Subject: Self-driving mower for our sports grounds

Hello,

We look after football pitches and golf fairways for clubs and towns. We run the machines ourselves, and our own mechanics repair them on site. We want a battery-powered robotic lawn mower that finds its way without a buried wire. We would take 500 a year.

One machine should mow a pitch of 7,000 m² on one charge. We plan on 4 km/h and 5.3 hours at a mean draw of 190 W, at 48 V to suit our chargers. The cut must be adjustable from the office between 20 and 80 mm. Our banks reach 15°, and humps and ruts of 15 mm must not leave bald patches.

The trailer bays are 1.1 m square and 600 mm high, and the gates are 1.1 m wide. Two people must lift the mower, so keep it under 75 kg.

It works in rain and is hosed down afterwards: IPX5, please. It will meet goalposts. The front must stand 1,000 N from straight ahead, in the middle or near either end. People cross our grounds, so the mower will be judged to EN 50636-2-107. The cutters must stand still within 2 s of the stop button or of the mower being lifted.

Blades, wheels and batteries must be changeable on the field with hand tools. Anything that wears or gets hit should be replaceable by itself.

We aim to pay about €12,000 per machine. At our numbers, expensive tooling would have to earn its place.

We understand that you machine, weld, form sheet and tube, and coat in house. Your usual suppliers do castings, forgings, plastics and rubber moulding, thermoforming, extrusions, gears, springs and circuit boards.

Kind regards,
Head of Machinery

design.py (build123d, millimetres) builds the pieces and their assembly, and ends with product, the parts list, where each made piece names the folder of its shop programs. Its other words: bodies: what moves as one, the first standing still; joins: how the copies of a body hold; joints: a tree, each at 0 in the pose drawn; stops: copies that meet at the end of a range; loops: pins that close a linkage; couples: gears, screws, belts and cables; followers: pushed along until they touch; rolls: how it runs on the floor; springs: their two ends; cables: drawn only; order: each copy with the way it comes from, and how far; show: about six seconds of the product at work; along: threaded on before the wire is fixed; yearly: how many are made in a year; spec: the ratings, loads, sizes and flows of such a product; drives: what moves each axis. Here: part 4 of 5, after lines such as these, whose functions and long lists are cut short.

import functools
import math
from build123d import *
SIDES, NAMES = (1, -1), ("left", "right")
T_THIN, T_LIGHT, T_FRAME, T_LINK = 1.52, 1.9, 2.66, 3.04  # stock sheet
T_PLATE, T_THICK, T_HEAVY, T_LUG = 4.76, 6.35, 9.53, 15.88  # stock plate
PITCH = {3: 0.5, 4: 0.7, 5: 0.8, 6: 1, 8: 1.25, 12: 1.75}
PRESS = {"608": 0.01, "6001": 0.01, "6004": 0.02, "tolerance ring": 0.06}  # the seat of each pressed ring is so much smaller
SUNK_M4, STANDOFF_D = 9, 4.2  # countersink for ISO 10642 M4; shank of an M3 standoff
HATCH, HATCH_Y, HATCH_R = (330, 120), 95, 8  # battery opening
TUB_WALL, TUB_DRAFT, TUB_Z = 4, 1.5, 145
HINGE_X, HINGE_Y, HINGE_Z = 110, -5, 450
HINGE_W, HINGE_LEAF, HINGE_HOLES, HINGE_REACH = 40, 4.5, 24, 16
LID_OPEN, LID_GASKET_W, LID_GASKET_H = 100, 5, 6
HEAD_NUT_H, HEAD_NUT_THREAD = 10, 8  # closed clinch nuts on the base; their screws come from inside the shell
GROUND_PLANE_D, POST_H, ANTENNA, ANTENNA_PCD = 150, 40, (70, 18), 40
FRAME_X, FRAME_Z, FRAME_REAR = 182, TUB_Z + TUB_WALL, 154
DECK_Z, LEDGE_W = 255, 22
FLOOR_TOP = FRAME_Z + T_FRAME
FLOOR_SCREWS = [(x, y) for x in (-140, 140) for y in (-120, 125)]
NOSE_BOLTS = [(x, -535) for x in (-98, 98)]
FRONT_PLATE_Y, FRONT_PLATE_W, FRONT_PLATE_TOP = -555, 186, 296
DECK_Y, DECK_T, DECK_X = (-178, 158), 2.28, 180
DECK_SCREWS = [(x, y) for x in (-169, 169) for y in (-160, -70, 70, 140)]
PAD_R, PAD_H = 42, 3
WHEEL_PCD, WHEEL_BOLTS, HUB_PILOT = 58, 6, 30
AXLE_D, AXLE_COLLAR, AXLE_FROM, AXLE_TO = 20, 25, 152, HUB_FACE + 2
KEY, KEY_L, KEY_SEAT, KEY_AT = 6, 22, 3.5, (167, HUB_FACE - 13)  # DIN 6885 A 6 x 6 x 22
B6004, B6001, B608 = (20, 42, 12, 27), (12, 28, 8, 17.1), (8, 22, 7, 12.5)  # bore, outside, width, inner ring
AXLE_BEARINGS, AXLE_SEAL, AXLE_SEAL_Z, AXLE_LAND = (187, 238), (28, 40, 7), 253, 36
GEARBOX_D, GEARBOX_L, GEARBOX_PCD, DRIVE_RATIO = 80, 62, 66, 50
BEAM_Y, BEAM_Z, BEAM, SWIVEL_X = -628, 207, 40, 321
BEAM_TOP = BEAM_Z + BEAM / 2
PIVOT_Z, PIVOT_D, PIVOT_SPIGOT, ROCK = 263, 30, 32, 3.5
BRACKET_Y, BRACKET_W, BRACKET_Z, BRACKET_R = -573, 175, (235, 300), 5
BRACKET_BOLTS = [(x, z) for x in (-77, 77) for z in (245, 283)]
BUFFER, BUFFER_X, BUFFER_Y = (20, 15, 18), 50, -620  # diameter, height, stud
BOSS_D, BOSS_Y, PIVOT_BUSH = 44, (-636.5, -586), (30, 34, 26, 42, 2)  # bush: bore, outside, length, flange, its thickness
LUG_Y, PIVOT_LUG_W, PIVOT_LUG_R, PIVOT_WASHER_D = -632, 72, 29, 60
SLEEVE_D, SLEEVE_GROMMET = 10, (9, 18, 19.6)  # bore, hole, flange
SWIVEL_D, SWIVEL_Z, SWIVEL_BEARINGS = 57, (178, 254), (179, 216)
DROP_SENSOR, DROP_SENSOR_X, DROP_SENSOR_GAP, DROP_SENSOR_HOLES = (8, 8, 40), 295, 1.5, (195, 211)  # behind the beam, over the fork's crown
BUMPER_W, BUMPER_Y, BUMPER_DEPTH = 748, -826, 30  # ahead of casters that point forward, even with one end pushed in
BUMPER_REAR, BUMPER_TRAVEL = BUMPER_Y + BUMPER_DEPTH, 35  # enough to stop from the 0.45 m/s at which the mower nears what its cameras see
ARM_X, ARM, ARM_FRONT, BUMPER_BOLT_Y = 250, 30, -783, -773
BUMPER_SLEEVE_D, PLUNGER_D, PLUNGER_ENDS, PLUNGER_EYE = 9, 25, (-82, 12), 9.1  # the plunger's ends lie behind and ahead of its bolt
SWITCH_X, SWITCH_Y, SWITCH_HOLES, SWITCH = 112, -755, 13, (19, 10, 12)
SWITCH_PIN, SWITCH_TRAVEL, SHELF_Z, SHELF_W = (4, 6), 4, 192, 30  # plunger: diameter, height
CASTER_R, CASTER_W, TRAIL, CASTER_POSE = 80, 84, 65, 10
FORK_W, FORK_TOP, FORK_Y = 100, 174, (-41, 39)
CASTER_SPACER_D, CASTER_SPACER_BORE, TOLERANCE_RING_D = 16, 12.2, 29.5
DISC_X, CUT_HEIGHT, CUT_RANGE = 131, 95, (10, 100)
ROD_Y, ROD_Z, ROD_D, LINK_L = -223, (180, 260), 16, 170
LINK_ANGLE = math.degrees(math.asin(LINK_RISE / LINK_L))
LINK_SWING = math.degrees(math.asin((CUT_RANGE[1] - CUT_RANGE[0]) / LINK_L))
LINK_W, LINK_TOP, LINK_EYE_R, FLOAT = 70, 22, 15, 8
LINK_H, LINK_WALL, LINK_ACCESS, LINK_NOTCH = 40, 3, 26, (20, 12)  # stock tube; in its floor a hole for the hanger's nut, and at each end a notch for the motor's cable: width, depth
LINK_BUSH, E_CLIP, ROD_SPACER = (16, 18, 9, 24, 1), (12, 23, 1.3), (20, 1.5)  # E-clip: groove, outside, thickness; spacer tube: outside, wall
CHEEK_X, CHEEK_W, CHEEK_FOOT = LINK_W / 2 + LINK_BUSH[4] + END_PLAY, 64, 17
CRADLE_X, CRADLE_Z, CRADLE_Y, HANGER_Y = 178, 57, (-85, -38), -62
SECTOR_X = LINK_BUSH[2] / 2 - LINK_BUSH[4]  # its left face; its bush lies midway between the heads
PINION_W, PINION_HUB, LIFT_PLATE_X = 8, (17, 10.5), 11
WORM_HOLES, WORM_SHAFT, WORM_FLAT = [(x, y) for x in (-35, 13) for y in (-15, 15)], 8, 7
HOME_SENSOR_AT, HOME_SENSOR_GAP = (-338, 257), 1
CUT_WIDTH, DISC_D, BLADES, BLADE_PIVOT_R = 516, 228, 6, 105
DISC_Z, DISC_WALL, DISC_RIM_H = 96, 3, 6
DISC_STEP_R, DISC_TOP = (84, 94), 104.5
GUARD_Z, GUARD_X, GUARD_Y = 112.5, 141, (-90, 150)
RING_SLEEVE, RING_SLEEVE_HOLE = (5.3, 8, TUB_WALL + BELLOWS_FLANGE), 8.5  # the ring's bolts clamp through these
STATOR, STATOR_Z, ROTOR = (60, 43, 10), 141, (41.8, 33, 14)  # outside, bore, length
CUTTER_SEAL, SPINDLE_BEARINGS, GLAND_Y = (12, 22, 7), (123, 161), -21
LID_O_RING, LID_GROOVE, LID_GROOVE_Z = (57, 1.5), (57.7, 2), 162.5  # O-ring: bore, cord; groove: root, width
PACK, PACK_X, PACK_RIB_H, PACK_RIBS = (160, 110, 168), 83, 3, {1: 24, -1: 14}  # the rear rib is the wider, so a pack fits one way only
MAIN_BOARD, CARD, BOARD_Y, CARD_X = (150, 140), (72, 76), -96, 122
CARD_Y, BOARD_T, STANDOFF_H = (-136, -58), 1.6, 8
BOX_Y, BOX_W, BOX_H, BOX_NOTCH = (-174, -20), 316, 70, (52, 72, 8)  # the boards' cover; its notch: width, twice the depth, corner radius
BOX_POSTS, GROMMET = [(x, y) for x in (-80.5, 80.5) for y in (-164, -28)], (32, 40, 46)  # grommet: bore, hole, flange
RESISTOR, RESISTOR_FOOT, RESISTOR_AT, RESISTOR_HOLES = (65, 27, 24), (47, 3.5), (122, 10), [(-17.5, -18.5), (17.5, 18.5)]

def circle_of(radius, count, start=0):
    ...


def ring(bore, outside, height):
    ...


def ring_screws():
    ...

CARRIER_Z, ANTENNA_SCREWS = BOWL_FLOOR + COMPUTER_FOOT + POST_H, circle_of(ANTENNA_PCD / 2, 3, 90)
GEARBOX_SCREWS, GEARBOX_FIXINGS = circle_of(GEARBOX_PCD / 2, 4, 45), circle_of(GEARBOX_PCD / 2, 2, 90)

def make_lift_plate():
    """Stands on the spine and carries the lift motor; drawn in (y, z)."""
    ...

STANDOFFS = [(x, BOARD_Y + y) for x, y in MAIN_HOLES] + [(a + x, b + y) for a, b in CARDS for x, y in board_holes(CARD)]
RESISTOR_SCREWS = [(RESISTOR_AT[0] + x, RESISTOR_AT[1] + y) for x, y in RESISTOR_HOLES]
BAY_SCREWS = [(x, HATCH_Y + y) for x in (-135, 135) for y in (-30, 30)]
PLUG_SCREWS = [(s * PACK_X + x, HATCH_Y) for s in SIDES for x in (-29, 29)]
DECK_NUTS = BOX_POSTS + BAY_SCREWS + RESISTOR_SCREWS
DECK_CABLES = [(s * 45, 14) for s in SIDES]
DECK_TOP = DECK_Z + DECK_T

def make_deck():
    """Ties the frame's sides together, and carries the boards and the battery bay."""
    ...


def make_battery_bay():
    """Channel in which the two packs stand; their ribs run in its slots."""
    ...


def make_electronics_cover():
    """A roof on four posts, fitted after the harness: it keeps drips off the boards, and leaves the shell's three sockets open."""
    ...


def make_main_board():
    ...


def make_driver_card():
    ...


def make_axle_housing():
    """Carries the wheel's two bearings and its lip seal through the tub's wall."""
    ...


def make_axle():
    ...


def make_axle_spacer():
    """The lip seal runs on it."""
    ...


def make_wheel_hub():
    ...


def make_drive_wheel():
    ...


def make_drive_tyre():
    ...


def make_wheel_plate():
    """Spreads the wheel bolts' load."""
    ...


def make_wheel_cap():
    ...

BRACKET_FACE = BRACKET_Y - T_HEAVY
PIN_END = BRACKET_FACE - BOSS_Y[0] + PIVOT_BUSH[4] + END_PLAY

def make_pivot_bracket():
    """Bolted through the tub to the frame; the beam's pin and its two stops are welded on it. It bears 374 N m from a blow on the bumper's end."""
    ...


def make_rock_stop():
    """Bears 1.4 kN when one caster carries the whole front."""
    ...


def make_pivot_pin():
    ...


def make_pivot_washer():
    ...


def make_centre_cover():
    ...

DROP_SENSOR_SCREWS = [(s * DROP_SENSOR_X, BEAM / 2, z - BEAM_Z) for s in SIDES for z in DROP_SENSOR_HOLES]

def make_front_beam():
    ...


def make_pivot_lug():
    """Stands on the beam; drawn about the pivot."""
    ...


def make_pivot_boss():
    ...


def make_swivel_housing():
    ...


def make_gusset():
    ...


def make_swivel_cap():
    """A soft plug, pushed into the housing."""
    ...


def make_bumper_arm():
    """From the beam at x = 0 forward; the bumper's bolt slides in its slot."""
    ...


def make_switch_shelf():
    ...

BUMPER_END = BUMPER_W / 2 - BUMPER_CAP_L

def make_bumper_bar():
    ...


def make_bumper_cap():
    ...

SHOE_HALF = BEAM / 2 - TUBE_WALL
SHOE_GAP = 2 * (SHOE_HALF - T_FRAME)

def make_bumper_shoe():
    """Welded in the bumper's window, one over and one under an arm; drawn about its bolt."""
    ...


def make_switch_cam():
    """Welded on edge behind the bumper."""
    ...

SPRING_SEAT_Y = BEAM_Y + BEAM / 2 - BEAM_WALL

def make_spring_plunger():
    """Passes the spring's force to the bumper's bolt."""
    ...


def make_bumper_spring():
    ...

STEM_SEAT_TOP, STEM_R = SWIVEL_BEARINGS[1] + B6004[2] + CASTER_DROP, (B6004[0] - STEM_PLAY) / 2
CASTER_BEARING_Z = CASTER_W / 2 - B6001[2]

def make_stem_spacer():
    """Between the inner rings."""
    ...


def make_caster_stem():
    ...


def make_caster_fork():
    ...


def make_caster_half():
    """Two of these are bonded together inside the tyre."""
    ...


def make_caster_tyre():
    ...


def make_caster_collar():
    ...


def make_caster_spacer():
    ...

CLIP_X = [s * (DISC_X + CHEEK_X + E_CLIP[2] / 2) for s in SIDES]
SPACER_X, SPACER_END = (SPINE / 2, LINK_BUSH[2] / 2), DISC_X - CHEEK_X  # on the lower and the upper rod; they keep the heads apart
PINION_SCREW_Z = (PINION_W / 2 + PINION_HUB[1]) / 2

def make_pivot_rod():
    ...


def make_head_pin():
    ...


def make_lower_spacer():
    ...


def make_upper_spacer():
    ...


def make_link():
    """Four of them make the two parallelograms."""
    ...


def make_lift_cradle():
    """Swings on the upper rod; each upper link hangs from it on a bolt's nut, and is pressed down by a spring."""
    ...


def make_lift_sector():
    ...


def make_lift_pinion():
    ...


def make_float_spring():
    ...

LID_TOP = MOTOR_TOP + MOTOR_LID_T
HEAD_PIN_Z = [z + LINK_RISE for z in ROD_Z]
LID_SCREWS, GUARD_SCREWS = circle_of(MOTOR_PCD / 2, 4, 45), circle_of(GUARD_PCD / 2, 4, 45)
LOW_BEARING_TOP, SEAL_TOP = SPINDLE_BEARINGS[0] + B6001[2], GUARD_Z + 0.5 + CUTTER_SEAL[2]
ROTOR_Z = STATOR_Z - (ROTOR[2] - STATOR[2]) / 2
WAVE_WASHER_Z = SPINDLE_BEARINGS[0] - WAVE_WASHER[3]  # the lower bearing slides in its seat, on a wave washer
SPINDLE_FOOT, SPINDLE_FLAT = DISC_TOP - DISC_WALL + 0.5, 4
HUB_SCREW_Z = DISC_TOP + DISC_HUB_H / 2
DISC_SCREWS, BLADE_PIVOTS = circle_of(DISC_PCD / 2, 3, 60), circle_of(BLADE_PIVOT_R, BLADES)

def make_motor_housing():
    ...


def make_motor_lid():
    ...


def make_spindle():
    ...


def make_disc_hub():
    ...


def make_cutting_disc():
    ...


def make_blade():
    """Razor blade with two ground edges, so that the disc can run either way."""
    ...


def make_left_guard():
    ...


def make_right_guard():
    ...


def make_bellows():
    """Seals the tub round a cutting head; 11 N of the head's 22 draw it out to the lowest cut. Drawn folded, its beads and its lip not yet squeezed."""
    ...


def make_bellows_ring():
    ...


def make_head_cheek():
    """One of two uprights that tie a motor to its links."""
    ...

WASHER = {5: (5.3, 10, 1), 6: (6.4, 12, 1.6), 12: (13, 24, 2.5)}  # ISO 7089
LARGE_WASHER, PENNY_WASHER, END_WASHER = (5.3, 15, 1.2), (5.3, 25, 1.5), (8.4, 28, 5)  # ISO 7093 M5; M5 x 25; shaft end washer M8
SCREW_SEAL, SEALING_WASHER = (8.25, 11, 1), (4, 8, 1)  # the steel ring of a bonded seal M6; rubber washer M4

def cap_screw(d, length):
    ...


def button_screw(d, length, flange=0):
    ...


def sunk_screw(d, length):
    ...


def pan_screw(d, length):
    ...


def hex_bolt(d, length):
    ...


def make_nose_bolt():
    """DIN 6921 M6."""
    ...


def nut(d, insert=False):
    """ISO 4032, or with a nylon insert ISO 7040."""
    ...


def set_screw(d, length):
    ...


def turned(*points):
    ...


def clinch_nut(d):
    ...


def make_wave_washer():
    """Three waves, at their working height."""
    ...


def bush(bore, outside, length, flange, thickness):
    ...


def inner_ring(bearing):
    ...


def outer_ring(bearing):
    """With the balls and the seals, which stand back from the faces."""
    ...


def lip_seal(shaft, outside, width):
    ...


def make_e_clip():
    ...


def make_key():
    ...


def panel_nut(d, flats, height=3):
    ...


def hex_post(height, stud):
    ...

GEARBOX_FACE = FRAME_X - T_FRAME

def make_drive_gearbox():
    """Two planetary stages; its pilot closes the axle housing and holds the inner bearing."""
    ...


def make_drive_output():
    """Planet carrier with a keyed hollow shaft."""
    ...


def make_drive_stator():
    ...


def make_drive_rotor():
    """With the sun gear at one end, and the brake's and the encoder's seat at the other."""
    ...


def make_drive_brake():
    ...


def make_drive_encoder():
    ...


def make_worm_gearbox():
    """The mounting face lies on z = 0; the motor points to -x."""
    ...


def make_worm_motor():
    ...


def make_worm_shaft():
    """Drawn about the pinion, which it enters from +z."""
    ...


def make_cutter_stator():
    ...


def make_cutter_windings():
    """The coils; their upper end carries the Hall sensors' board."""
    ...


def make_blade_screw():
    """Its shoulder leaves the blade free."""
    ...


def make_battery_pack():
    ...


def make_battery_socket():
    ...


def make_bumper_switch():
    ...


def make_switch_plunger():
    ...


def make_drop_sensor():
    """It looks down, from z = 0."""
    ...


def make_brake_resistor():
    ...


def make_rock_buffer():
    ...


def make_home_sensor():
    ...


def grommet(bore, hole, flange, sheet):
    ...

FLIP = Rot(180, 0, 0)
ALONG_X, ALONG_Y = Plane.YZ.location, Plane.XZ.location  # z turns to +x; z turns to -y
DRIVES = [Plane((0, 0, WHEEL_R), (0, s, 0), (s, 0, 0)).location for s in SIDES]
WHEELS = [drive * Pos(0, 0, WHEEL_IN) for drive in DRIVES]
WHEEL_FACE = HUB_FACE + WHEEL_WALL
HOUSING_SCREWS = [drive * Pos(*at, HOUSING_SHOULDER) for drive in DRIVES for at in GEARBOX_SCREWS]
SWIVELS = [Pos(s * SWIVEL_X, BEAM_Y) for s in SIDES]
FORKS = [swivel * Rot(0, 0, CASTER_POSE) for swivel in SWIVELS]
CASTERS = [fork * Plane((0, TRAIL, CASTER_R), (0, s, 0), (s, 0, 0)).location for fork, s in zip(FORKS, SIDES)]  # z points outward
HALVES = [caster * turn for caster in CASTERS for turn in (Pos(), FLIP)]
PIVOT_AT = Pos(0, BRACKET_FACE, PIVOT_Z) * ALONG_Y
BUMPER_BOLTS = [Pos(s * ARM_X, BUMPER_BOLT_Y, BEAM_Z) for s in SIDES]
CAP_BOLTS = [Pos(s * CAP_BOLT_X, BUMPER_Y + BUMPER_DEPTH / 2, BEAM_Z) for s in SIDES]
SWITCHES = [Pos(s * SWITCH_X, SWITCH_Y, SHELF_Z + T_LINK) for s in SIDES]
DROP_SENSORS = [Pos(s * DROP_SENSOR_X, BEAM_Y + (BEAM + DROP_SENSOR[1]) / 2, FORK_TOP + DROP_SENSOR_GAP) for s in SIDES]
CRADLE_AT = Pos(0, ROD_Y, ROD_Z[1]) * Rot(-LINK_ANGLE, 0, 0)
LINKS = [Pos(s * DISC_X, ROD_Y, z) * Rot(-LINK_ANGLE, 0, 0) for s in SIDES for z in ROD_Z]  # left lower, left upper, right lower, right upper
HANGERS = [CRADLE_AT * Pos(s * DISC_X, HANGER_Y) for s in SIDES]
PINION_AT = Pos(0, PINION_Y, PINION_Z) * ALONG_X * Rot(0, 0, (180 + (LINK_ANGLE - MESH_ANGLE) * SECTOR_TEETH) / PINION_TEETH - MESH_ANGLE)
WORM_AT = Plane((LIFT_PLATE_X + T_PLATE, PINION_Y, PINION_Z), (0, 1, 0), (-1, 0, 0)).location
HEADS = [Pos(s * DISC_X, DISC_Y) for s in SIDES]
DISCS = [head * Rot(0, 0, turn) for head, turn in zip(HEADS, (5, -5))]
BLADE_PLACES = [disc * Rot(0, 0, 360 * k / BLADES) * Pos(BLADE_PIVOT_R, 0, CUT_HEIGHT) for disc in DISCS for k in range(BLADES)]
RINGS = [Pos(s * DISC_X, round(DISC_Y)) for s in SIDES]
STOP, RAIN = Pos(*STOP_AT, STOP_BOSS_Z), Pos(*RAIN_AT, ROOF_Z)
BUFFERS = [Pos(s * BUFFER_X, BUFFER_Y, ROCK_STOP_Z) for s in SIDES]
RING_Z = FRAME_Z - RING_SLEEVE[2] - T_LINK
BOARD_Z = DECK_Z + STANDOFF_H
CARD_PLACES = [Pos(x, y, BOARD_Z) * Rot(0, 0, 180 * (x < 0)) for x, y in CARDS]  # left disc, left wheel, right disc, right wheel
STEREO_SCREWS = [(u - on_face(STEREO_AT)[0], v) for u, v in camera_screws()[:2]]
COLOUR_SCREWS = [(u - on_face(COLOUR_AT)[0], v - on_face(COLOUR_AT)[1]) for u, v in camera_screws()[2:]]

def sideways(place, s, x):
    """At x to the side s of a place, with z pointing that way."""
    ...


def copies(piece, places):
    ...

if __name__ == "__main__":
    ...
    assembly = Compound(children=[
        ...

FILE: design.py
        Pos(LIFT_PLATE_X, 0) * ALONG_X * make_lift_plate(),  # Lift plate-1

        *copies(clinch_nut(5), [Pos(*at, FLOOR_TOP) for at in ring_screws() + FLOOR_SCREWS]),  # Floor nut
        *copies(clinch_nut(5), [Pos(*at, DECK_Z - T_FRAME) * FLIP for at in DECK_SCREWS]),  # Ledge nut
        *copies(button_screw(5, 10, 11.8), [Pos(*at, TUB_Z) * FLIP for at in FLOOR_SCREWS]),  # Floor screw
        *copies(clinch_nut(6), [Pos(*at, FLOOR_TOP) for at in NOSE_BOLTS]),  # Nose nut
        *copies(make_nose_bolt(), [Pos(*at, TUB_Z) * FLIP for at in NOSE_BOLTS]),  # Nose bolt
        Pos(0, 0, DECK_Z) * make_deck(),  # Deck-1
        *copies(button_screw(5, 8), [Pos(*at, DECK_TOP) for at in DECK_SCREWS]),  # Deck screw
        *copies(clinch_nut(4), [Pos(*at, DECK_Z) * FLIP for at in DECK_NUTS]),  # Deck nut
        *copies(ring(3, STANDOFF_D, STANDOFF_H), [Pos(*at, DECK_Z) for at in STANDOFFS]),  # Standoff
        Pos(0, BOARD_Y, BOARD_Z) * make_main_board(),  # Main board-1
        *copies(make_driver_card(), CARD_PLACES),  # Driver card
        *copies(pan_screw(3, 6), [Pos(*at, BOARD_Z + BOARD_T) for at in STANDOFFS]),  # Board screw
        Pos(*RESISTOR_AT, DECK_TOP) * make_brake_resistor(),  # Brake resistor-1
        *copies(button_screw(4, 10), [Pos(*at, DECK_TOP + RESISTOR_FOOT[1]) for at in RESISTOR_SCREWS]),  # Resistor screw
        *copies(hex_post(BOX_H, 8), [Pos(*at, DECK_TOP) for at in BOX_POSTS]),  # Cover post
        Pos(0, 0, DECK_TOP + BOX_H) * make_electronics_cover(),  # Electronics cover-1
        *copies(grommet(*GROMMET, DECK_T), [Pos(*at, DECK_Z) for at in DECK_CABLES]),  # Deck grommet
        Pos(0, HATCH_Y, DECK_TOP) * make_battery_bay(),  # Battery bay-1
        *copies(button_screw(4, 8), [*[Pos(*at, DECK_TOP + BOX_H + T_THIN) for at in BOX_POSTS], *[Pos(*at, DECK_TOP + T_LIGHT) for at in BAY_SCREWS]]),  # Cover screw
        *copies(make_battery_socket(), [Pos(s * PACK_X, HATCH_Y, DECK_TOP) for s in SIDES]),  # Battery socket
        *copies(button_screw(4, 8), [Pos(*at, DECK_Z) * FLIP for at in PLUG_SCREWS]),  # Socket screw
        *copies(make_battery_pack(), [Pos(s * PACK_X, HATCH_Y, DECK_TOP + T_LIGHT) for s in SIDES]),  # Battery pack

        *copies(make_drive_gearbox(), DRIVES),  # Drive gearbox
        *copies(make_drive_output(), DRIVES),  # Drive output
        *copies(make_drive_stator(), DRIVES),  # Drive stator
        *copies(make_drive_rotor(), DRIVES),  # Drive rotor
        *copies(make_drive_brake(), DRIVES),  # Drive brake
        *copies(make_drive_encoder(), DRIVES),  # Drive encoder
        *copies(make_axle_housing(), DRIVES),  # Axle housing
        *copies(button_screw(5, 12), [drive * Pos(*at, FRAME_X) for drive in DRIVES for at in GEARBOX_FIXINGS]),  # Gearbox screw
        *copies(ring(*SCREW_SEAL), HOUSING_SCREWS),  # Screw seal ring
        *copies(ring(6.7, SCREW_SEAL[0], SCREW_SEAL[2] + 0.3), [place * Pos(0, 0, -0.15) for place in HOUSING_SCREWS]),  # Screw seal lip
        *copies(cap_screw(6, 40), [place * Pos(0, 0, SCREW_SEAL[2]) for place in HOUSING_SCREWS]),  # Housing screw
        *copies(make_axle(), DRIVES),  # Axle
        *copies(inner_ring(B6004), [drive * Pos(0, 0, z) for drive in DRIVES for z in AXLE_BEARINGS]),  # Axle bearing inner
        *copies(outer_ring(B6004), [drive * Pos(0, 0, z) for drive in DRIVES for z in AXLE_BEARINGS]),  # Axle bearing outer
        *copies(lip_seal(*AXLE_SEAL), [drive * Pos(0, 0, AXLE_SEAL_Z) for drive in DRIVES]),  # Axle seal
        *copies(make_key(), [drive * Pos(AXLE_D / 2 - KEY_SEAT, 0, z) for drive in DRIVES for z in KEY_AT]),  # Key
        *copies(make_axle_spacer(), DRIVES),  # Axle spacer
        *copies(make_wheel_hub(), DRIVES),  # Wheel hub
        *copies(ring(*END_WASHER), [drive * Pos(0, 0, WHEEL_FACE) for drive in DRIVES]),  # Hub washer
        *copies(hex_bolt(8, 20), [drive * Pos(0, 0, WHEEL_FACE + END_WASHER[2]) for drive in DRIVES]),  # Hub bolt
        *copies(make_drive_wheel(), WHEELS),  # Drive wheel
        *copies(make_drive_tyre(), WHEELS),  # Drive tyre
        *copies(make_wheel_plate(), [drive * Pos(0, 0, WHEEL_FACE) for drive in DRIVES]),  # Wheel plate
        *copies(cap_screw(6, 16), [drive * Pos(*at, WHEEL_FACE + T_FRAME) for drive in DRIVES for at in circle_of(WHEEL_PCD / 2, WHEEL_BOLTS)]),  # Wheel bolt
        *copies(make_wheel_cap(), [drive * Pos(0, 0, WHEEL_FACE - PAD_H) for drive in DRIVES]),  # Wheel cap

        Location() * make_pivot_bracket(),  # Pivot bracket-1
        PIVOT_AT * make_pivot_pin(),  # Pivot pin-1
        *copies(make_rock_stop(), BUFFERS),  # Rock stop
        *copies(ring(6.4, SLEEVE_D, FRONT_PLATE_Y - BRACKET_Y), [Pos(x, FRONT_PLATE_Y, z) * ALONG_Y for x, z in BRACKET_BOLTS]),  # Bracket sleeve
        Location() * make_centre_cover(),  # Centre cover-1
        *copies(ring(*WASHER[6]), [Pos(x, BRACKET_FACE - T_THIN, z) * ALONG_Y for x, z in BRACKET_BOLTS]),  # Bracket washer
        *copies(hex_bolt(6, 40), [Pos(x, BRACKET_FACE - T_THIN - WASHER[6][2], z) * ALONG_Y for x, z in BRACKET_BOLTS]),  # Bracket bolt
        *copies(make_rock_buffer(), BUFFERS),  # Rock buffer
        PIVOT_AT * Pos(0, 0, PIN_END) * make_pivot_washer(),  # Pivot washer-1
        PIVOT_AT * Pos(0, 0, PIN_END + T_LINK) * hex_bolt(8, 16),  # Pivot bolt-1
        Pos(0, BEAM_Y, BEAM_Z) * make_front_beam(),  # Front beam-1
        Pos(0, LUG_Y + T_LUG, PIVOT_Z) * ALONG_Y * make_pivot_lug(),  # Pivot lug-1
        Pos(0, BOSS_Y[1], PIVOT_Z) * ALONG_Y * make_pivot_boss(),  # Pivot boss-1
        *copies(bush(*PIVOT_BUSH), [Pos(0, BOSS_Y[0], PIVOT_Z) * ALONG_Y, Pos(0, BOSS_Y[1], PIVOT_Z) * ALONG_Y * FLIP]),  # Pivot bush
        *copies(make_swivel_housing(), SWIVELS),  # Swivel housing
        *copies(make_gusset(), [swivel * Pos(0, 0, BEAM_TOP) * Rot(0, 0, 90 - 90 * s) for swivel, s in zip(SWIVELS, SIDES)]),  # Gusset
        *copies(make_swivel_cap(), [swivel * Pos(0, 0, SWIVEL_Z[1]) for swivel in SWIVELS]),  # Swivel cap
        *copies(make_bumper_arm(), [Pos(s * ARM_X, BEAM_Y - BEAM / 2, BEAM_Z) * Rot(0, 0, -90) for s in SIDES]),  # Bumper arm
        *copies(make_switch_shelf(), [Pos(s * SWITCH_X, BEAM_Y - BEAM / 2, SHELF_Z) for s in SIDES]),  # Switch shelf
        *copies(make_bumper_switch(), SWITCHES),  # Bumper switch
        *copies(make_switch_plunger(), [switch * Pos(0, 0, SWITCH[2]) for switch in SWITCHES]),  # Switch plunger
        *copies(cap_screw(3, 30), [switch * Pos(k * SWITCH_HOLES / 2, 0, SWITCH[2]) for switch in SWITCHES for k in (-1, 1)]),  # Switch screw
        *copies(make_drop_sensor(), DROP_SENSORS),  # Drop sensor
        *copies(cap_screw(3, 12), [Pos(0, BEAM_Y + DROP_SENSOR[1], BEAM_Z) * Pos(*at) * ALONG_Y * FLIP for at in DROP_SENSOR_SCREWS]),  # Sensor screw
        Pos(0, BUMPER_Y + BUMPER_DEPTH / 2, BEAM_Z) * make_bumper_bar(),  # Bumper bar-1
        *copies(make_bumper_cap(), [Plane((s * BUMPER_END, BUMPER_Y + BUMPER_DEPTH / 2, BEAM_Z), (0, 0, -s), (s, 0, 0)).location for s in SIDES]),  # Bumper cap
        *copies(cap_screw(6, 50), [place * Pos(0, 0, BEAM / 2) for place in CAP_BOLTS]),  # Cap bolt
        *copies(nut(6, True), [place * Pos(0, 0, -BEAM / 2) * FLIP for place in CAP_BOLTS]),  # Cap nut
        *copies(make_bumper_shoe(), [bolt * Pos(0, 0, z) for bolt in BUMPER_BOLTS for z in (SHOE_GAP / 2, -SHOE_HALF)]),  # Bumper shoe
        *copies(make_switch_cam(), [Pos(s * SWITCH_X - T_PLATE / 2, 0) * ALONG_X for s in SIDES]),  # Switch cam
        *copies(make_bumper_spring(), [Pos(s * ARM_X, SPRING_SEAT_Y, BEAM_Z) * ALONG_Y for s in SIDES]),  # Bumper spring
        *copies(make_spring_plunger(), [bolt * ALONG_Y for bolt in BUMPER_BOLTS]),  # Spring plunger
        *copies(ring(6.2, BUMPER_SLEEVE_D, SHOE_GAP), [bolt * Pos(0, 0, -SHOE_GAP / 2) for bolt in BUMPER_BOLTS]),  # Bumper sleeve
        *copies(ring(*WASHER[6]), [bolt * Pos(0, 0, SHOE_HALF) for bolt in BUMPER_BOLTS]),  # Bumper washer
        *copies(cap_screw(6, 50), [bolt * Pos(0, 0, SHOE_HALF + WASHER[6][2]) for bolt in BUMPER_BOLTS]),  # Bumper bolt
        *copies(nut(6, True), [bolt * Pos(0, 0, -SHOE_HALF) * FLIP for bolt in BUMPER_BOLTS]),  # Bumper nut

        *copies(make_caster_fork(), FORKS),  # Caster fork
        *copies(make_caster_stem(), FORKS),  # Caster stem
        *copies(inner_ring(B6004), [swivel * Pos(0, 0, z) for swivel in SWIVELS for z in SWIVEL_BEARINGS]),  # Swivel bearing inner
        *copies(outer_ring(B6004), [swivel * Pos(0, 0, z) for swivel in SWIVELS for z in SWIVEL_BEARINGS]),  # Swivel bearing outer
        *copies(make_stem_spacer(), SWIVELS),  # Stem spacer
        *copies(ring(*WASHER[12]), [swivel * Pos(0, 0, STEM_SEAT_TOP) for swivel in SWIVELS]),  # Stem washer
        *copies(nut(12, True), [swivel * Pos(0, 0, STEM_SEAT_TOP + WASHER[12][2]) for swivel in SWIVELS]),  # Stem nut
        *copies(make_caster_half(), HALVES),  # Caster half
        *copies(ring(B6001[1] - PRESS["6001"], TOLERANCE_RING_D, B6001[2]), [half * Pos(0, 0, CASTER_BEARING_Z) for half in HALVES]),  # Tolerance ring
        *copies(make_caster_tyre(), CASTERS),  # Caster tyre
        *copies(inner_ring(B6001), [half * Pos(0, 0, CASTER_BEARING_Z) for half in HALVES]),  # Caster bearing inner
        *copies(outer_ring(B6001), [half * Pos(0, 0, CASTER_BEARING_Z) for half in HALVES]),  # Caster bearing outer
        *copies(make_caster_spacer(), [caster * Pos(0, 0, -CASTER_BEARING_Z) for caster in CASTERS]),  # Caster spacer
        *copies(make_caster_collar(), [half * Pos(0, 0, CASTER_W / 2) for half in HALVES]),  # Caster collar
        *copies(hex_bolt(12, 120), [caster * Pos(0, 0, FORK_W / 2) for caster in CASTERS]),  # Caster axle
        *copies(ring(*WASHER[12]), [caster * FLIP * Pos(0, 0, FORK_W / 2) for caster in CASTERS]),  # Caster washer
        *copies(nut(12, True), [caster * FLIP * Pos(0, 0, FORK_W / 2 + WASHER[12][2]) for caster in CASTERS]),  # Caster nut

        *copies(make_pivot_rod(), [Pos(0, ROD_Y, z) * ALONG_X for z in ROD_Z]),  # Pivot rod
        *copies(make_lower_spacer(), [sideways(Pos(0, ROD_Y, ROD_Z[0]), s, SPACER_X[0]) for s in SIDES]),  # Lower spacer
        *copies(make_upper_spacer(), [sideways(Pos(0, ROD_Y, ROD_Z[1]), s, SPACER_X[1]) for s in SIDES]),  # Upper spacer
        *copies(ring(*PENNY_WASHER), [sideways(Pos(0, ROD_Y, z), s, FRAME_X) for s in SIDES for z in ROD_Z]),  # Rod washer
        *copies(button_screw(5, 12), [sideways(Pos(0, ROD_Y, z), s, FRAME_X + PENNY_WASHER[2]) for s in SIDES for z in ROD_Z]),  # Rod screw
        *copies(make_e_clip(), [Pos(x - E_CLIP[2] / 2, ROD_Y, z) * ALONG_X * Rot(0, 0, 180) for z in ROD_Z for x in CLIP_X]),  # Rod clip
        CRADLE_AT * make_lift_cradle(),  # Lift cradle-1
        CRADLE_AT * Plane((SECTOR_X, 0, 0), (0, -1, 0), (-1, 0, 0)).location * make_lift_sector(),  # Lift sector-1
        *copies(bush(*LINK_BUSH), [sideways(CRADLE_AT, 1, CRADLE_X), sideways(CRADLE_AT, -1, CRADLE_X), sideways(CRADLE_AT, 1, SECTOR_X)]),  # Cradle bush
        *copies(clinch_nut(6), [hanger * Pos(0, 0, CRADLE_Z) * FLIP for hanger in HANGERS]),  # Cradle nut
        *copies(hex_bolt(6, 50), [hanger * Pos(0, 0, CRADLE_Z + T_FRAME) for hanger in HANGERS]),  # Hanger bolt
        *copies(nut(6, True), [hanger * Pos(0, 0, LINK_TOP - LINK_WALL) * FLIP for hanger in HANGERS]),  # Hanger nut
        *copies(make_float_spring(), [hanger * Pos(0, 0, LINK_TOP) for hanger in HANGERS]),  # Float spring
        *copies(make_link(), LINKS),  # Link
        *copies(bush(*LINK_BUSH), [sideways(link * Pos(0, y), s, LINK_W / 2) for link in LINKS for s in SIDES for y in (0, -LINK_L)]),  # Link bush
        WORM_AT * make_worm_gearbox(),  # Lift gearbox-1
        WORM_AT * Pos(-40, 0, -16.5) * Rot(0, -90, 0) * make_worm_motor(),  # Lift motor-1
        PINION_AT * make_worm_shaft(),  # Lift shaft-1
        *copies(cap_screw(4, 10), [WORM_AT * Pos(*at, T_PLATE) for at in WORM_HOLES]),  # Lift screw
        PINION_AT * make_lift_pinion(),  # Lift pinion-1
        PINION_AT * Pos(WORM_FLAT - WORM_SHAFT / 2 + 5, 0, PINION_SCREW_Z) * Rot(0, 90, 0) * set_screw(4, 5),  # Pinion screw-1
        Pos(SECTOR_X + HOME_SENSOR_GAP, *HOME_SENSOR_AT) * ALONG_X * make_home_sensor(),  # Home sensor-1
        Pos(LIFT_PLATE_X + T_PLATE, *HOME_SENSOR_AT) * ALONG_X * panel_nut(8, 13),  # Home sensor nut-1

        *copies(make_motor_housing(), HEADS),  # Motor housing
        *copies(make_motor_lid(), HEADS),  # Motor lid
        *copies(Torus(sum(LID_O_RING) / 2, LID_O_RING[1] / 2), [head * Pos(0, 0, LID_GROOVE_Z + LID_GROOVE[1] / 2) for head in HEADS]),  # Lid seal
        *copies(make_cutter_stator(), [head * Pos(0, 0, STATOR_Z) for head in HEADS]),  # Cutter stator
        *copies(make_cutter_windings(), [head * Pos(0, 0, STATOR_Z) for head in HEADS]),  # Cutter windings
        *copies(ring(ROTOR[1], ROTOR[0], ROTOR[2]), [disc * Pos(0, 0, ROTOR_Z) for disc in DISCS]),  # Cutter rotor
        *copies(make_spindle(), DISCS),  # Spindle
        *copies(inner_ring(B6001), [head * Pos(0, 0, SPINDLE_BEARINGS[0]) for head in HEADS]),  # Lower bearing inner
        *copies(outer_ring(B6001), [head * Pos(0, 0, SPINDLE_BEARINGS[0]) for head in HEADS]),  # Lower bearing outer
        *copies(inner_ring(B608), [head * Pos(0, 0, SPINDLE_BEARINGS[1]) for head in HEADS]),  # Upper bearing inner
        *copies(outer_ring(B608), [head * Pos(0, 0, SPINDLE_BEARINGS[1]) for head in HEADS]),  # Upper bearing outer
        *copies(make_wave_washer(), [head * Pos(0, 0, WAVE_WASHER_Z) for head in HEADS]),  # Wave washer
        *copies(lip_seal(*CUTTER_SEAL), [head * Pos(0, 0, SEAL_TOP - CUTTER_SEAL[2]) for head in HEADS]),  # Spindle seal
        *copies(make_head_cheek(), [head * Rot(0, 0, turn) for head in HEADS for turn in (0, 180)]),  # Head cheek
        *copies(cap_screw(4, 20), [head * Pos(*at, LID_TOP + T_LINK) for head in HEADS for at in LID_SCREWS]),  # Motor screw
        *copies(make_head_pin(), [head * Pos(0, 0, z) * ALONG_X for head in HEADS for z in HEAD_PIN_Z]),  # Head pin
        *copies(button_screw(5, 12), [sideways(head * Pos(0, 0, z), s, CHEEK_X + T_LINK) for head in HEADS for s in SIDES for z in HEAD_PIN_Z]),  # Pin screw
        *copies(make_bellows(), HEADS),  # Bellows
        *copies(ring(*RING_SLEEVE), [Pos(*at, RING_Z + T_LINK) for at in ring_screws()]),  # Ring sleeve
        *copies(make_bellows_ring(), [at * Pos(0, 0, RING_Z) for at in RINGS]),  # Bellows ring
        *copies(hex_bolt(5, 16), [Pos(*at, RING_Z) * FLIP for at in ring_screws()]),  # Ring bolt
        HEADS[0] * make_left_guard(),  # Left guard-1
        HEADS[1] * make_right_guard(),  # Right guard-1
        *copies(sunk_screw(4, 12), [head * Pos(*at, GUARD_Z) * FLIP for head in HEADS for at in GUARD_SCREWS]),  # Guard screw
        *copies(make_disc_hub(), DISCS),  # Disc hub
        *copies(set_screw(4, 12), [disc * Pos(SPINDLE_FLAT + 12, 0, HUB_SCREW_Z) * Rot(0, 90, 0) for disc in DISCS]),  # Hub set screw
        *copies(ring(*LARGE_WASHER), [disc * Pos(0, 0, DISC_TOP - DISC_WALL) * FLIP for disc in DISCS]),  # Spindle washer
        *copies(button_screw(5, 12), [disc * Pos(0, 0, DISC_TOP - DISC_WALL - LARGE_WASHER[2]) * FLIP for disc in DISCS]),  # Spindle screw
        *copies(make_cutting_disc(), DISCS),  # Cutting disc
        *copies(button_screw(4, 10), [disc * Pos(*at, DISC_TOP - DISC_WALL) * FLIP for disc in DISCS for at in DISC_SCREWS]),  # Disc screw
        *copies(turned((2, -6), (2.5, -6), (2.5, 0), (2, 0)), [blade * Pos(0, 0, DISC_Z - CUT_HEIGHT) * FLIP for blade in BLADE_PLACES]),  # Blade insert
        *copies(make_blade(), BLADE_PLACES),  # Blade
        *copies(make_blade_screw(), [blade * FLIP for blade in BLADE_PLACES]),  # Blade screw
    ])


# ---------------------------------------------------------------- product


def some(name, *numbers):
    return [f"{name}-{n}" for n in numbers]


def every(name, count):
    return some(name, *range(1, count + 1))


def share(side, **counts):
    """The copies of one side (0 left, 1 right), from how many of each piece a side has."""
    return [f"{name.replace('_', ' ')}-{side * count + k + 1}" for name, count in counts.items() for k in range(count)]


def made(material, finish, *names, **more):
    return {name: {"folder": name.lower().replace(" ", "_"), "material": material, "finish": finish, **more} for name in names}


def standard(kind, *names, finish="stainless steel"):
    return {name: {"bought": kind, "finish": finish} for name in names}


def unit(kind, material, finish, grams, threads=()):
    return {"bought": kind, "material": material, "finish": finish, "grams": grams, **({"threads": list(threads)} if threads else {})}


def sealed_bearings(size, grams, *names):
    rings = {"inner": round(0.3 * grams), "outer": round(0.7 * grams)}
    return {f"{name} bearing {part}": unit(f"BEARING {size}-2RS", "steel", "steel", mass) for name in names for part, mass in rings.items()}


def male(d, start, end, pitch=None):
    return {"male": True, "d": d, "pitch": pitch or PITCH[d], "from": [0, 0, start], "to": [0, 0, end]}


def female(d, places, start, end, pitch=None):
    return [{"male": False, "d": d, "pitch": pitch or PITCH[d], "from": [*at, start], "to": [*at, end]} for at in places]


def way(place, axis=(0, 0, 1)):
    return [round(v, 5) for v in (place * Pos(*axis)).position - place.position]


def point(place, *offset):
    return [round(v, 3) for v in (place * Pos(*offset or (0, 0, 0))).position]


def put(names, way_in=None, travel=40, **more):
    return {"put": [names] if isinstance(names, str) else names, **({"from": list(way_in), "travel": travel} if way_in else {}), **more}


def group(name, *steps):
    return {"group": name, "steps": list(steps)}


def opposite(vector):
    return [-v for v in vector]


TOP, BOTTOM, FRONT, REAR, LEFT, RIGHT = (0, 0, 1), (0, 0, -1), (0, -1, 0), (0, 1, 0), (1, 0, 0), (-1, 0, 0)
CENTRE = [(0, 0)]
WHITE, GREY, DARK, BLACK, ANODISED = "#eef0f4 plastic", "#9b9ca3 paint", "#5c5f60 paint", "black plastic", "black anodised"
STEEL, SHEET_AL, BAR_AL = "mild steel S235", "aluminium 5052-H32", "aluminium 6061-T6"
DRIVE_UNIT = f"brushless servo motor 48 V 200 W 3000 rpm with planetary gearbox {DRIVE_RATIO}:1, hollow shaft 20, 48 V spring brake 1 N m, Hall sensors and encoder"
LIFT_UNIT = "worm gear motor 12 V 10 rpm, 3.5 N m, 58 x 40, shaft 8 mm, with Hall encoder"
CUTTER_UNIT = "frameless brushless motor 48 V 160 W 3000 rpm, 0.5 N m, stator 60 across and 10 long, with magnet rotor and Hall sensors"
STOP_UNIT = "emergency stop button 16 mm, 31 mm head, twist release, 2 NC, IP65"
SWITCH_UNIT = "sealed plunger microswitch IP67, 2 A, opens at 1 mm of its 4 mm stroke, holes 13 apart"
BONDED_SEAL = "bonded seal M6, 6.7 x 11 x 1, nitrile, 400 bar"
HINGE_UNIT = "torque hinge 40 mm, 0.8 N m"
STEREO_UNIT, COLOUR_UNIT = "stereo depth camera module, USB, 5 V 2 W", "colour camera module, USB, 5 V 1 W"

# Every machine screw without a lock nut is bought with a nylon locking patch; the standards' names leave that out
PIECES = {
    **made("ASA", WHITE, "Shell", "Tub", "Battery lid", "Head dome", "Wheel cap"),
    **made("ASA", "#9b9ca3 plastic", "Bumper cap"),
    **made("ASA", "#8f939c plastic", "Head bowl"),
    **made("TPE", BLACK, "Swivel cap"),
    **made("PA6-GF30", "#e2e4e6 plastic", "Drive wheel", "Caster half"),
    **made("PA6-GF30", BLACK, "Cutting disc"),
    **made("acetal (POM)", BLACK, "Spring plunger"),
    **made("acrylic", "clear", "Stereo pane", "Colour pane"),
    **made("rubber NR", "black rubber", "Drive tyre", "Caster tyre"),
    **made("rubber EPDM", "black rubber", "Bellows"),
    **made("foam", "black foam", "Lid gasket", "Head gasket"),
    **made(STEEL, DARK, "Frame tray", "Bulkhead", "Spine", "Front plate", "Lift plate", "Caster fork", "Caster stem"),
    **made(
        STEEL, GREY, "Front beam", "Pivot lug", "Pivot boss", "Swivel housing", "Gusset",
        "Bumper arm", "Switch shelf", "Bumper bar", "Bumper shoe", "Switch cam", "Centre cover",
    ),
    **made("structural steel S355", DARK, "Pivot bracket", "Pivot pin", "Rock stop"),
    **made("structural steel S355", "zinc steel", "Lift cradle", "Lift sector"),
    **made(STEEL, "black paint", "Bellows ring", "Pivot washer"),
    **made(STEEL, "zinc steel", "Wheel plate"),
    **made("steel C45", "zinc steel", "Axle", "Lift pinion"),
    **made("stainless steel 303", "stainless steel", "Axle spacer", "Caster collar", "Caster spacer", "Stem spacer", "Pivot rod", "Head pin", "Spindle"),
    **made("stainless steel 420", "stainless steel", "Blade"),
    **made("stainless steel 304", "stainless steel", "Bumper spring", "Float spring"),
    **made(SHEET_AL, "aluminium", "Deck", "Battery bay", "Electronics cover", "Camera carrier", "Head cheek"),
    **made(SHEET_AL, "#77735f paint", "Left guard", "Right guard"),
    **made(SHEET_AL, ANODISED, "Head base"),
    **made("aluminium 6063-T6", ANODISED, "Heat sink"),
    **made("aluminium 6063-T6", "aluminium", "Link", "Lower spacer", "Upper spacer"),
    **made(BAR_AL, "aluminium", "Axle housing", "Wheel hub", "Motor housing", "Motor lid"),
    **made(BAR_AL, ANODISED, "Disc hub"),
    **made("FR4", "green", "Main board", "Driver card"),
    **standard("ISO4762 M3x6", "Module screw"), **standard("ISO4762 M3x12", "Sensor screw"),
    **standard("ISO4762 M3x30", "Switch screw"), **standard("ISO4762 M4x8", "Carrier screw"),
    **standard("ISO4762 M4x10", "Lift screw"), **standard("ISO4762 M4x20", "Motor screw"), **standard("ISO4762 M5x14", "Head screw"),
    **standard("ISO4762 M6x16", "Wheel bolt"), **standard("ISO4762 M6x40", "Housing screw"), **standard("ISO4762 M6x50", "Bumper bolt", "Cap bolt"),
    **standard("ISO7380 M4x8", "Socket screw", "Lid screw", "Cover screw"), **standard("ISO7380 M4x10", "Disc screw", "Resistor screw"),
    **standard("ISO7380 M5x8", "Deck screw"), **standard("ISO7380 M5x12", "Rod screw", "Pin screw", "Gearbox screw"),
    **standard("ISO10642 M4x10", "Sink screw"), **standard("ISO10642 M4x12", "Guard screw"), **standard("ISO7045 M3x6", "Board screw"),
    **standard("ISO4017 M6x40", "Bracket bolt"), **standard("ISO4017 M6x50", "Hanger bolt"), **standard("ISO4017 M8x16", "Pivot bolt"),
    **standard("ISO4017 M8x20", "Hub bolt"), **standard("ISO4017 M12x120", "Caster axle"),
    **standard("ISO4026 M4x5", "Pinion screw"), **standard("ISO4026 M4x12", "Hub set screw"),
    **standard("TAPPING 3.5x13", "Dome screw"),
    **standard("ISO7040 M6", "Bumper nut", "Hanger nut", "Cap nut"), **standard("ISO7040 M12", "Stem nut", "Caster nut"),
    **standard("ISO7089 M5", "Gasket washer"), **standard("ISO7089 M6", "Bracket washer", "Bumper washer"),
    **standard("ISO7089 M12", "Stem washer", "Caster washer"), **standard("DIN6799 12", "Rod clip"), **standard("ORING 57x1.5", "Lid seal", finish="black rubber"),
    **standard("CLINCH M4", "Deck nut"), **standard("CLINCH M5", "Floor nut", "Ledge nut"),

    **standard("CLINCH M6", "Cradle nut", "Nose nut"), **standard("STANDOFF M3x8", "Standoff"),
    **standard("INSERT M4x6", "Blade insert", finish="brass"), **standard("GLAND M12", "Gland", finish=BLACK),
    **sealed_bearings(6004, 69, "Axle", "Swivel"), **sealed_bearings(6001, 22, "Caster", "Lower"), **sealed_bearings(608, 12, "Upper"),
    "Shell screw": unit("wafer head screw M5x25 with hexagon socket", "stainless steel", "stainless steel", 4.5, [male(5, 0, -25)]),
    "Nose bolt": unit("hexagon flange sealing bolt DIN 6921 M6x12 with captive O-ring", "stainless steel", "stainless steel", 7.5, [male(6, 0, -12)]),
    "Hinge screw": unit("button head sealing screw M4x8 with captive O-ring", "stainless steel", "stainless steel", 1.1, [male(4, 0, -8)]),
    "Ring bolt": unit("hexagon head sealing screw M5x16 with captive O-ring", "stainless steel", "stainless steel", 3.4, [male(5, 0, -16)]),
    "Floor screw": unit("flanged button head sealing screw M5x10 with captive O-ring", "stainless steel", "stainless steel", 2.4, [male(5, 0, -10)]),
    "Spindle screw": unit("button head screw ISO 7380 M5x12 with thread-locking patch", "stainless steel", "stainless steel", 2.2, [male(5, 0, -12)]),
    "Blade screw": unit(
        "mower blade shoulder screw M4x7, shoulder 5 x 1, with thread-locking patch", "stainless steel", "blackened steel", 2, [male(4, -1, -8)],
    ),
    "Head nut": unit("blind self-clinching nut M5, closed end", "zinc steel", "blackened steel", 3.5, female(5, CENTRE, -0.9, HEAD_NUT_THREAD)),
    "Rivet nut": unit("blind rivet nut M5 with spacer head 10 x 4.2, sheet 3-5.5, steel", "zinc steel", "zinc steel", 3.4, female(5, CENTRE, -9, -14.5)),
    "Post": unit("hexagon standoff M4 x 40, male-female", "brass", "nickel", 13, [male(4, 0, -12), *female(4, CENTRE, POST_H, POST_H - 10)]),
    "Cover post": unit("hexagon standoff M4 x 70, male-female", "aluminium", "aluminium", 8, [male(4, 0, -8), *female(4, CENTRE, BOX_H, BOX_H - 10)]),
    "Lock nut": unit("lock nut M12 x 1.5, nylon", "pa6", BLACK, 0.4, female(12, CENTRE, 0, 3, 1.5)),
    "Head washer": unit("large washer ISO 7093 M5", "stainless steel", "stainless steel", 1.5),
    "Spindle washer": unit("large washer ISO 7093 M5", "stainless steel", "stainless steel", 1.5),
    "Rod washer": unit("mudguard washer 5.3 x 25 x 1.5", "stainless steel", "stainless steel", 5.5),
    "Hub washer": unit("shaft end washer 8.4 x 28 x 5", "stainless steel", "stainless steel", 22),
    "Bracket sleeve": unit("spacer sleeve 6.4 x 10 x 18", "stainless steel", "stainless steel", 6.5),
    "Bumper sleeve": unit("spacer sleeve 6.2 x 9 x 30.7", "stainless steel", "stainless steel", 8),
    "Ring sleeve": unit("compression limiter 5.3 x 8 x 6", "stainless steel", "stainless steel", 1.3),
    "Tolerance ring": unit("tolerance ring for a 28 mm bearing, 8 wide", "stainless steel", "stainless steel", 1.7),
    "Wave washer": {**unit("wave spring washer for bearing 6001, 27.6 x 23 x 0.3, 40 N", "spring steel", "bright steel", 0.431), "flexible": True},
    "Key": unit("parallel key DIN 6885 A 6 x 6 x 22", "steel", "steel", 6),
    "Pivot bush": unit("flanged plain bush 30 x 34 x 26, flange 42, plastic", "filled pa6 with solid lubricant", "dark grey plastic", 8.9),
    **{
        name: unit("flanged plain bush 16 x 18 x 9, flange 24, plastic", "filled pa6 with solid lubricant", "dark grey plastic", 0.97)
        for name in ("Link bush", "Cradle bush")
    },
    "Magnet": unit("plastic-coated neodymium block magnet 50 x 10 x 5, holds 35 N", "neodymium", BLACK, 13),
    "Lid washer": unit("sealing washer 4 x 8 x 1, EPDM", "rubber", "black rubber", 0.05),
    "Cable bush": unit("flanged nylon cable bush 10 x 13.8 x 21.5", "pa6", BLACK, 1.8),
    "Screw seal ring": unit(BONDED_SEAL, "zinc steel", "zinc steel", 0.32),
    "Screw seal lip": unit(BONDED_SEAL, "rubber", "black rubber", 0.023),
    "Axle grommet": unit("lip grommet for tube 80, hole 88, wall 4, EPDM", "rubber", "black rubber", 16),
    "Drain valve": unit("duckbill drain grommet 8, hole 12, wall 4, EPDM", "rubber", "black rubber", 1.8),
    "Axle seal": unit("rotary shaft seal 28 x 40 x 7, type A, nbr", "rubber", "black rubber", 8),
    "Spindle seal": unit("rotary shaft seal 12 x 22 x 7, type A, nbr", "rubber", "black rubber", 4.1),
    "Tub seal": unit("self-adhesive soft EPDM foam tape 6 x 6", "foam", "black foam", 10),
    "Dome seal": unit("silicone sponge cord 2 mm, joined to a ring", "foam", "black foam", 1),
    "Sleeve grommet": unit("rubber grommet 9 x 18 x 4", "rubber", "black rubber", 2.2),
    "Deck grommet": unit("rubber grommet 32 x 40 x 2.3", "rubber", "black rubber", 6),
    "Rock buffer": unit("polyurethane rubber buffer type D 20 x 15, 90 Shore A, stud M6 x 18", "rubber", "black rubber", 13, [male(6, 0, BUFFER[2])]),
    "Hinge base": unit(HINGE_UNIT, "zinc", BLACK, 26, female(4, [(k * HINGE_HOLES / 2, HINGE_REACH) for k in (-1, 1)], -5, -0.5)),
    "Hinge leaf": unit(HINGE_UNIT, "zinc", BLACK, 26, female(4, [(k * HINGE_HOLES / 2, HINGE_REACH) for k in (-1, 1)], 5, 0.5)),
    "Stop button": unit(STOP_UNIT, "stainless steel", "stainless steel", 26, [male(16, 0, -16, 1)]),
    "Stop button head": unit(STOP_UNIT, "aluminium", "#c8102e paint", 14),
    "Stop button nut": unit("panel nut M16 x 1", "brass", "nickel", 3, female(16, CENTRE, 0, 3, 1)),
    "Main switch": unit("latching push switch 22 mm, 60 V DC 5 A, IP67", "stainless steel", "stainless steel", 45, [male(22, 0, -14, 1)]),
    "Main switch seal": unit("sealing washer 22 x 26 x 1.5, EPDM", "rubber", "black rubber", 0.25),
    "Main switch nut": unit("panel nut M22 x 1", "brass", "nickel", 4, female(22, CENTRE, 0, 3, 1)),
    "Charge socket": unit("charging socket M20, 2 poles, 60 V 10 A, IP67, with cap", "pa6", BLACK, 22, [male(20, 0, -12, 1)]),
    "Charge socket seal": unit("sealing washer 20 x 26 x 1.5, EPDM", "rubber", "black rubber", 0.35),
    "Charge socket nut": unit("panel nut M20 x 1", "pa6", BLACK, 1, female(20, CENTRE, 0, 3, 1)),
    "Breather": unit("labyrinth breather plug M25 x 1.5, IP55", "pa6", BLACK, 9, [male(25, 0, -12, 1.5)]),
    "Breather seal": unit("sealing washer 25 x 33 x 1.5, EPDM", "rubber", "black rubber", 0.6),
    "Breather nut": unit("lock nut M25 x 1.5, nylon", "pa6", BLACK, 2, female(25, CENTRE, 0, 5, 1.5)),
    "Rain sensor": unit("capacitive rain sensor M12, 10-30 V, NPN, IP67", "pa6", WHITE, 8, [male(12, 0, -18, 1.5)]),
    "Rain sensor seal": unit("sealing washer 12 x 24 x 1.5, EPDM", "rubber", "black rubber", 0.55),
    "Home sensor": unit("inductive proximity sensor M8 x 1, 10-30 V, 2 mm", "brass", "nickel", 14, [male(8, 0, 34, 1)]),
    "Home sensor nut": unit("lock nut M8 x 1", "brass", "nickel", 2, female(8, CENTRE, 0, 3, 1)),
    "Drop sensor": unit("inductive proximity sensor 8 x 8 x 40, 10-30 V, NPN, 3 mm, IP67", "zinc", "nickel", 15),
    "Brake resistor": unit("aluminium-clad wirewound resistor 6.8 ohm 100 W", "aluminium", "aluminium", 115),
    "Bumper switch": unit(SWITCH_UNIT, "pbt", BLACK, 4),
    "Switch plunger": unit(SWITCH_UNIT, "acetal", BLACK, 0.2),
    "Battery pack": unit(
        "lithium-ion battery pack 13S 48 V 10.5 Ah 0.5 kWh, with protection board, 30 A fuse and thermistor", "abs", "dark grey plastic", 3500,
    ),
    "Battery socket": unit(
        "floating blind-mate battery connector, 2 x 40 A and 4 signal poles, brass inserts M4", "pa6", BLACK, 30, female(4, [(-29, 0), (29, 0)], 0, 5),
    ),
    "Navigation computer": unit("navigation computer with RTK receiver, 4G, Wi-Fi and Bluetooth, 12 V 10 W", "aluminium", "aluminium", 150),
    "Antenna": unit("multi-band GNSS patch antenna 70 mm, 5 V 0.2 W", "ceramic", "#d8d2c0 plastic", 110, female(3, ANTENNA_SCREWS, 0, 7)),
    "Stereo camera": unit(STEREO_UNIT, "aluminium", "#08080a paint", 55, female(3, STEREO_SCREWS, 0, 7)),
    "Stereo lens": unit(STEREO_UNIT, "glass", "#55555e plastic", 1),
    "Colour camera": unit(COLOUR_UNIT, "aluminium", "#101820 paint", 22, female(3, COLOUR_SCREWS, 0, 7)),
    "Colour lens": unit(COLOUR_UNIT, "glass", "#55555e plastic", 1),
    "Drive gearbox": unit(
        DRIVE_UNIT, "steel", "blackened steel", 1150,
        female(6, GEARBOX_SCREWS, GEARBOX_FACE, GEARBOX_FACE - 14) + female(5, GEARBOX_FIXINGS, GEARBOX_FACE, GEARBOX_FACE - 12),
    ),
    "Drive output": unit(DRIVE_UNIT, "steel", "steel", 650),
    "Drive stator": unit(DRIVE_UNIT, "steel", "black paint", 950),
    "Drive rotor": unit(DRIVE_UNIT, "steel", "steel", 430),
    "Drive brake": unit(DRIVE_UNIT, "steel", "zinc steel", 380),
    "Drive encoder": unit(DRIVE_UNIT, "pa6", BLACK, 25),
    "Lift gearbox": unit(LIFT_UNIT, "zinc alloy", "zinc alloy", 230, female(4, WORM_HOLES, 0, -6.5)),
    "Lift motor": unit(LIFT_UNIT, "nickel steel", "nickel", 170),
    "Lift shaft": unit(LIFT_UNIT, "steel", "steel", 15),
    "Cutter stator": unit(CUTTER_UNIT, "laminated silicon steel", "steel", 68),
    "Cutter windings": unit(CUTTER_UNIT, "copper, potted", "copper", 72),
    "Cutter rotor": unit(CUTTER_UNIT, "steel ring with neodymium magnets", "nickel", 54),
}

BODIES = {
    "chassis": ["Frame tray-1"],
    "battery lid": ["Battery lid-1", *every("Hinge leaf", 2), *every("Lid washer", 4), *every("Lid screw", 4), *some("Magnet", 3, 4)],
    "stop head": ["Stop button head-1"],
    "beam": [
        "Front beam-1", "Pivot lug-1", "Pivot boss-1", *every("Pivot bush", 2),
        *[
            name for k in (0, 1)
            for name in share(
                k, Swivel_housing=1, Gusset=1, Swivel_cap=1, Bumper_arm=1, Switch_shelf=1,
                Bumper_switch=1, Switch_screw=2, Swivel_bearing_outer=2, Bumper_spring=1, Drop_sensor=1, Sensor_screw=2,
            )
        ],
    ],
    "bumper": ["Bumper bar-1", *[
        name for k in (0, 1)
        for name in share(k, Bumper_cap=1, Bumper_shoe=2, Switch_cam=1, Spring_plunger=1, Bumper_sleeve=1, Bumper_washer=1, Bumper_bolt=1, Bumper_nut=1, Cap_bolt=1, Cap_nut=1)
    ]],
    "cradle": [
        "Lift cradle-1", "Lift sector-1", *every("Cradle bush", 3),
        *[name for k in (0, 1) for name in share(k, Cradle_nut=1, Hanger_nut=1, Hanger_bolt=1, Float_spring=1)],
    ],
    "lift pinion": ["Lift pinion-1", "Lift shaft-1", "Pinion screw-1"],
    **{f"blade {n + 1}": [f"Blade-{n + 1}"] for n in range(2 * BLADES)},
}
JOINS = [
    *[[name, "Tub-1", "crimp"] for name in every("Rivet nut", 16)],
    ["Tub seal-1", "Tub-1", "glue"], ["Head gasket-1", "Shell-1", "glue"],
    *[[name, "Tub-1", "snap"] for name in [*every("Sleeve grommet", 4), *every("Axle grommet", 2), "Drain valve-1"]],
    ["Head bowl-1", "Heat sink-1", "glue"],  # bedded in silicone, which keeps rain out of the bowl's floor
    ["Lid gasket-1", "Shell-1", "glue"], *[[f"Magnet-{n}", "Shell-1" if n < 3 else "Battery lid-1", "glue"] for n in range(1, 5)],
    ["Stereo pane-1", "Head bowl-1", "glue"], ["Colour pane-1", "Head bowl-1", "glue"], ["Cable bush-1", "Head bowl-1", "glue"],
    # the frame, the beam, the bumper, the forks and the cradle are MIG welded
    *[[name, other, "weld"] for name in every("Bulkhead", 2) for other in ("Frame tray-1", "Spine-1")],
    *[[name, "Pivot bracket-1", "weld"] for name in every("Rock stop", 2)],
    ["Front plate-1", "Spine-1", "weld"], ["Front plate-1", "Frame tray-1", "weld"], ["Lift plate-1", "Spine-1", "weld"],
    ["Pivot pin-1", "Pivot bracket-1", "weld"], ["Pivot lug-1", "Front beam-1", "weld"],
    ["Pivot boss-1", "Pivot lug-1", "weld"], ["Lift sector-1", "Lift cradle-1", "weld"],
    *[[name, "Frame tray-1", "press"] for name in every("Floor nut", 20) + every("Ledge nut", 8) + every("Nose nut", 2)],
    *[[name, "Head base-1", "press"] for name in every("Head nut", 4)],
    *[[name, "Deck-1", "press"] for name in every("Deck nut", len(DECK_NUTS)) + every("Standoff", len(STANDOFFS))],
    *[[name, "Deck-1", "snap"] for name in every("Deck grommet", 2)],
    *[[name, "Pivot boss-1", "press"] for name in every("Pivot bush", 2)],
    *[[name, "Lift cradle-1", "press"] for name in every("Cradle bush", 2) + every("Cradle nut", 2)], ["Cradle bush-3", "Lift sector-1", "press"],
    *[[f"Link bush-{n + 1}", f"Link-{n // 4 + 1}", "press"] for n in range(16)],
    *[[f"Rod clip-{n + 1}", f"Pivot rod-{n // 2 + 1}", "snap"] for n in range(4)],
]
LIFT_RANGE = [-LINK_ANGLE, LINK_SWING - LINK_ANGLE]
MOWING_LIFT = LIFT_RANGE[0] + 10  # a cut of 40
JOINTS = [
    {
        "name": "lift", "type": "hinge", "on": "chassis", "moves": "cradle", "at": point(CRADLE_AT),
        "axis": RIGHT, "range": LIFT_RANGE, "after": {"left float": 0, "right float": 0},
    },
    {"name": "lift pinion", "type": "hinge", "on": "chassis", "moves": "lift pinion", "at": point(PINION_AT), "axis": LEFT},
    {"name": "rock", "type": "hinge", "on": "chassis", "moves": "beam", "at": [0, BEAM_Y, PIVOT_Z], "axis": REAR, "range": [-ROCK, ROCK], "holds_by": "load"},
    {"name": "bumper", "type": "slide", "on": "beam", "moves": "bumper", "at": [0, BUMPER_BOLT_Y, BEAM_Z], "axis": REAR, "range": [0, BUMPER_TRAVEL]},
    {
        "name": "lid", "type": "hinge", "on": "chassis", "moves": "battery lid", "at": [0, HINGE_Y, HINGE_Z],
        "axis": LEFT, "range": [0, LID_OPEN], "holds_by": ["Hinge base-1", "Hinge leaf-1"],
    },
    {
        "name": "stop", "type": "slide", "on": "chassis", "moves": "stop head", "at": point(STOP),
        "axis": BOTTOM, "range": [0, 3.5], "holds_by": ["Stop button-1", "Stop button head-1"],
    },
]
STOPS = [{"joint": "rock", "at": s * ROCK, "between": ["Front beam-1", f"Rock buffer-{2 - k}"]} for k, s in enumerate(SIDES)]
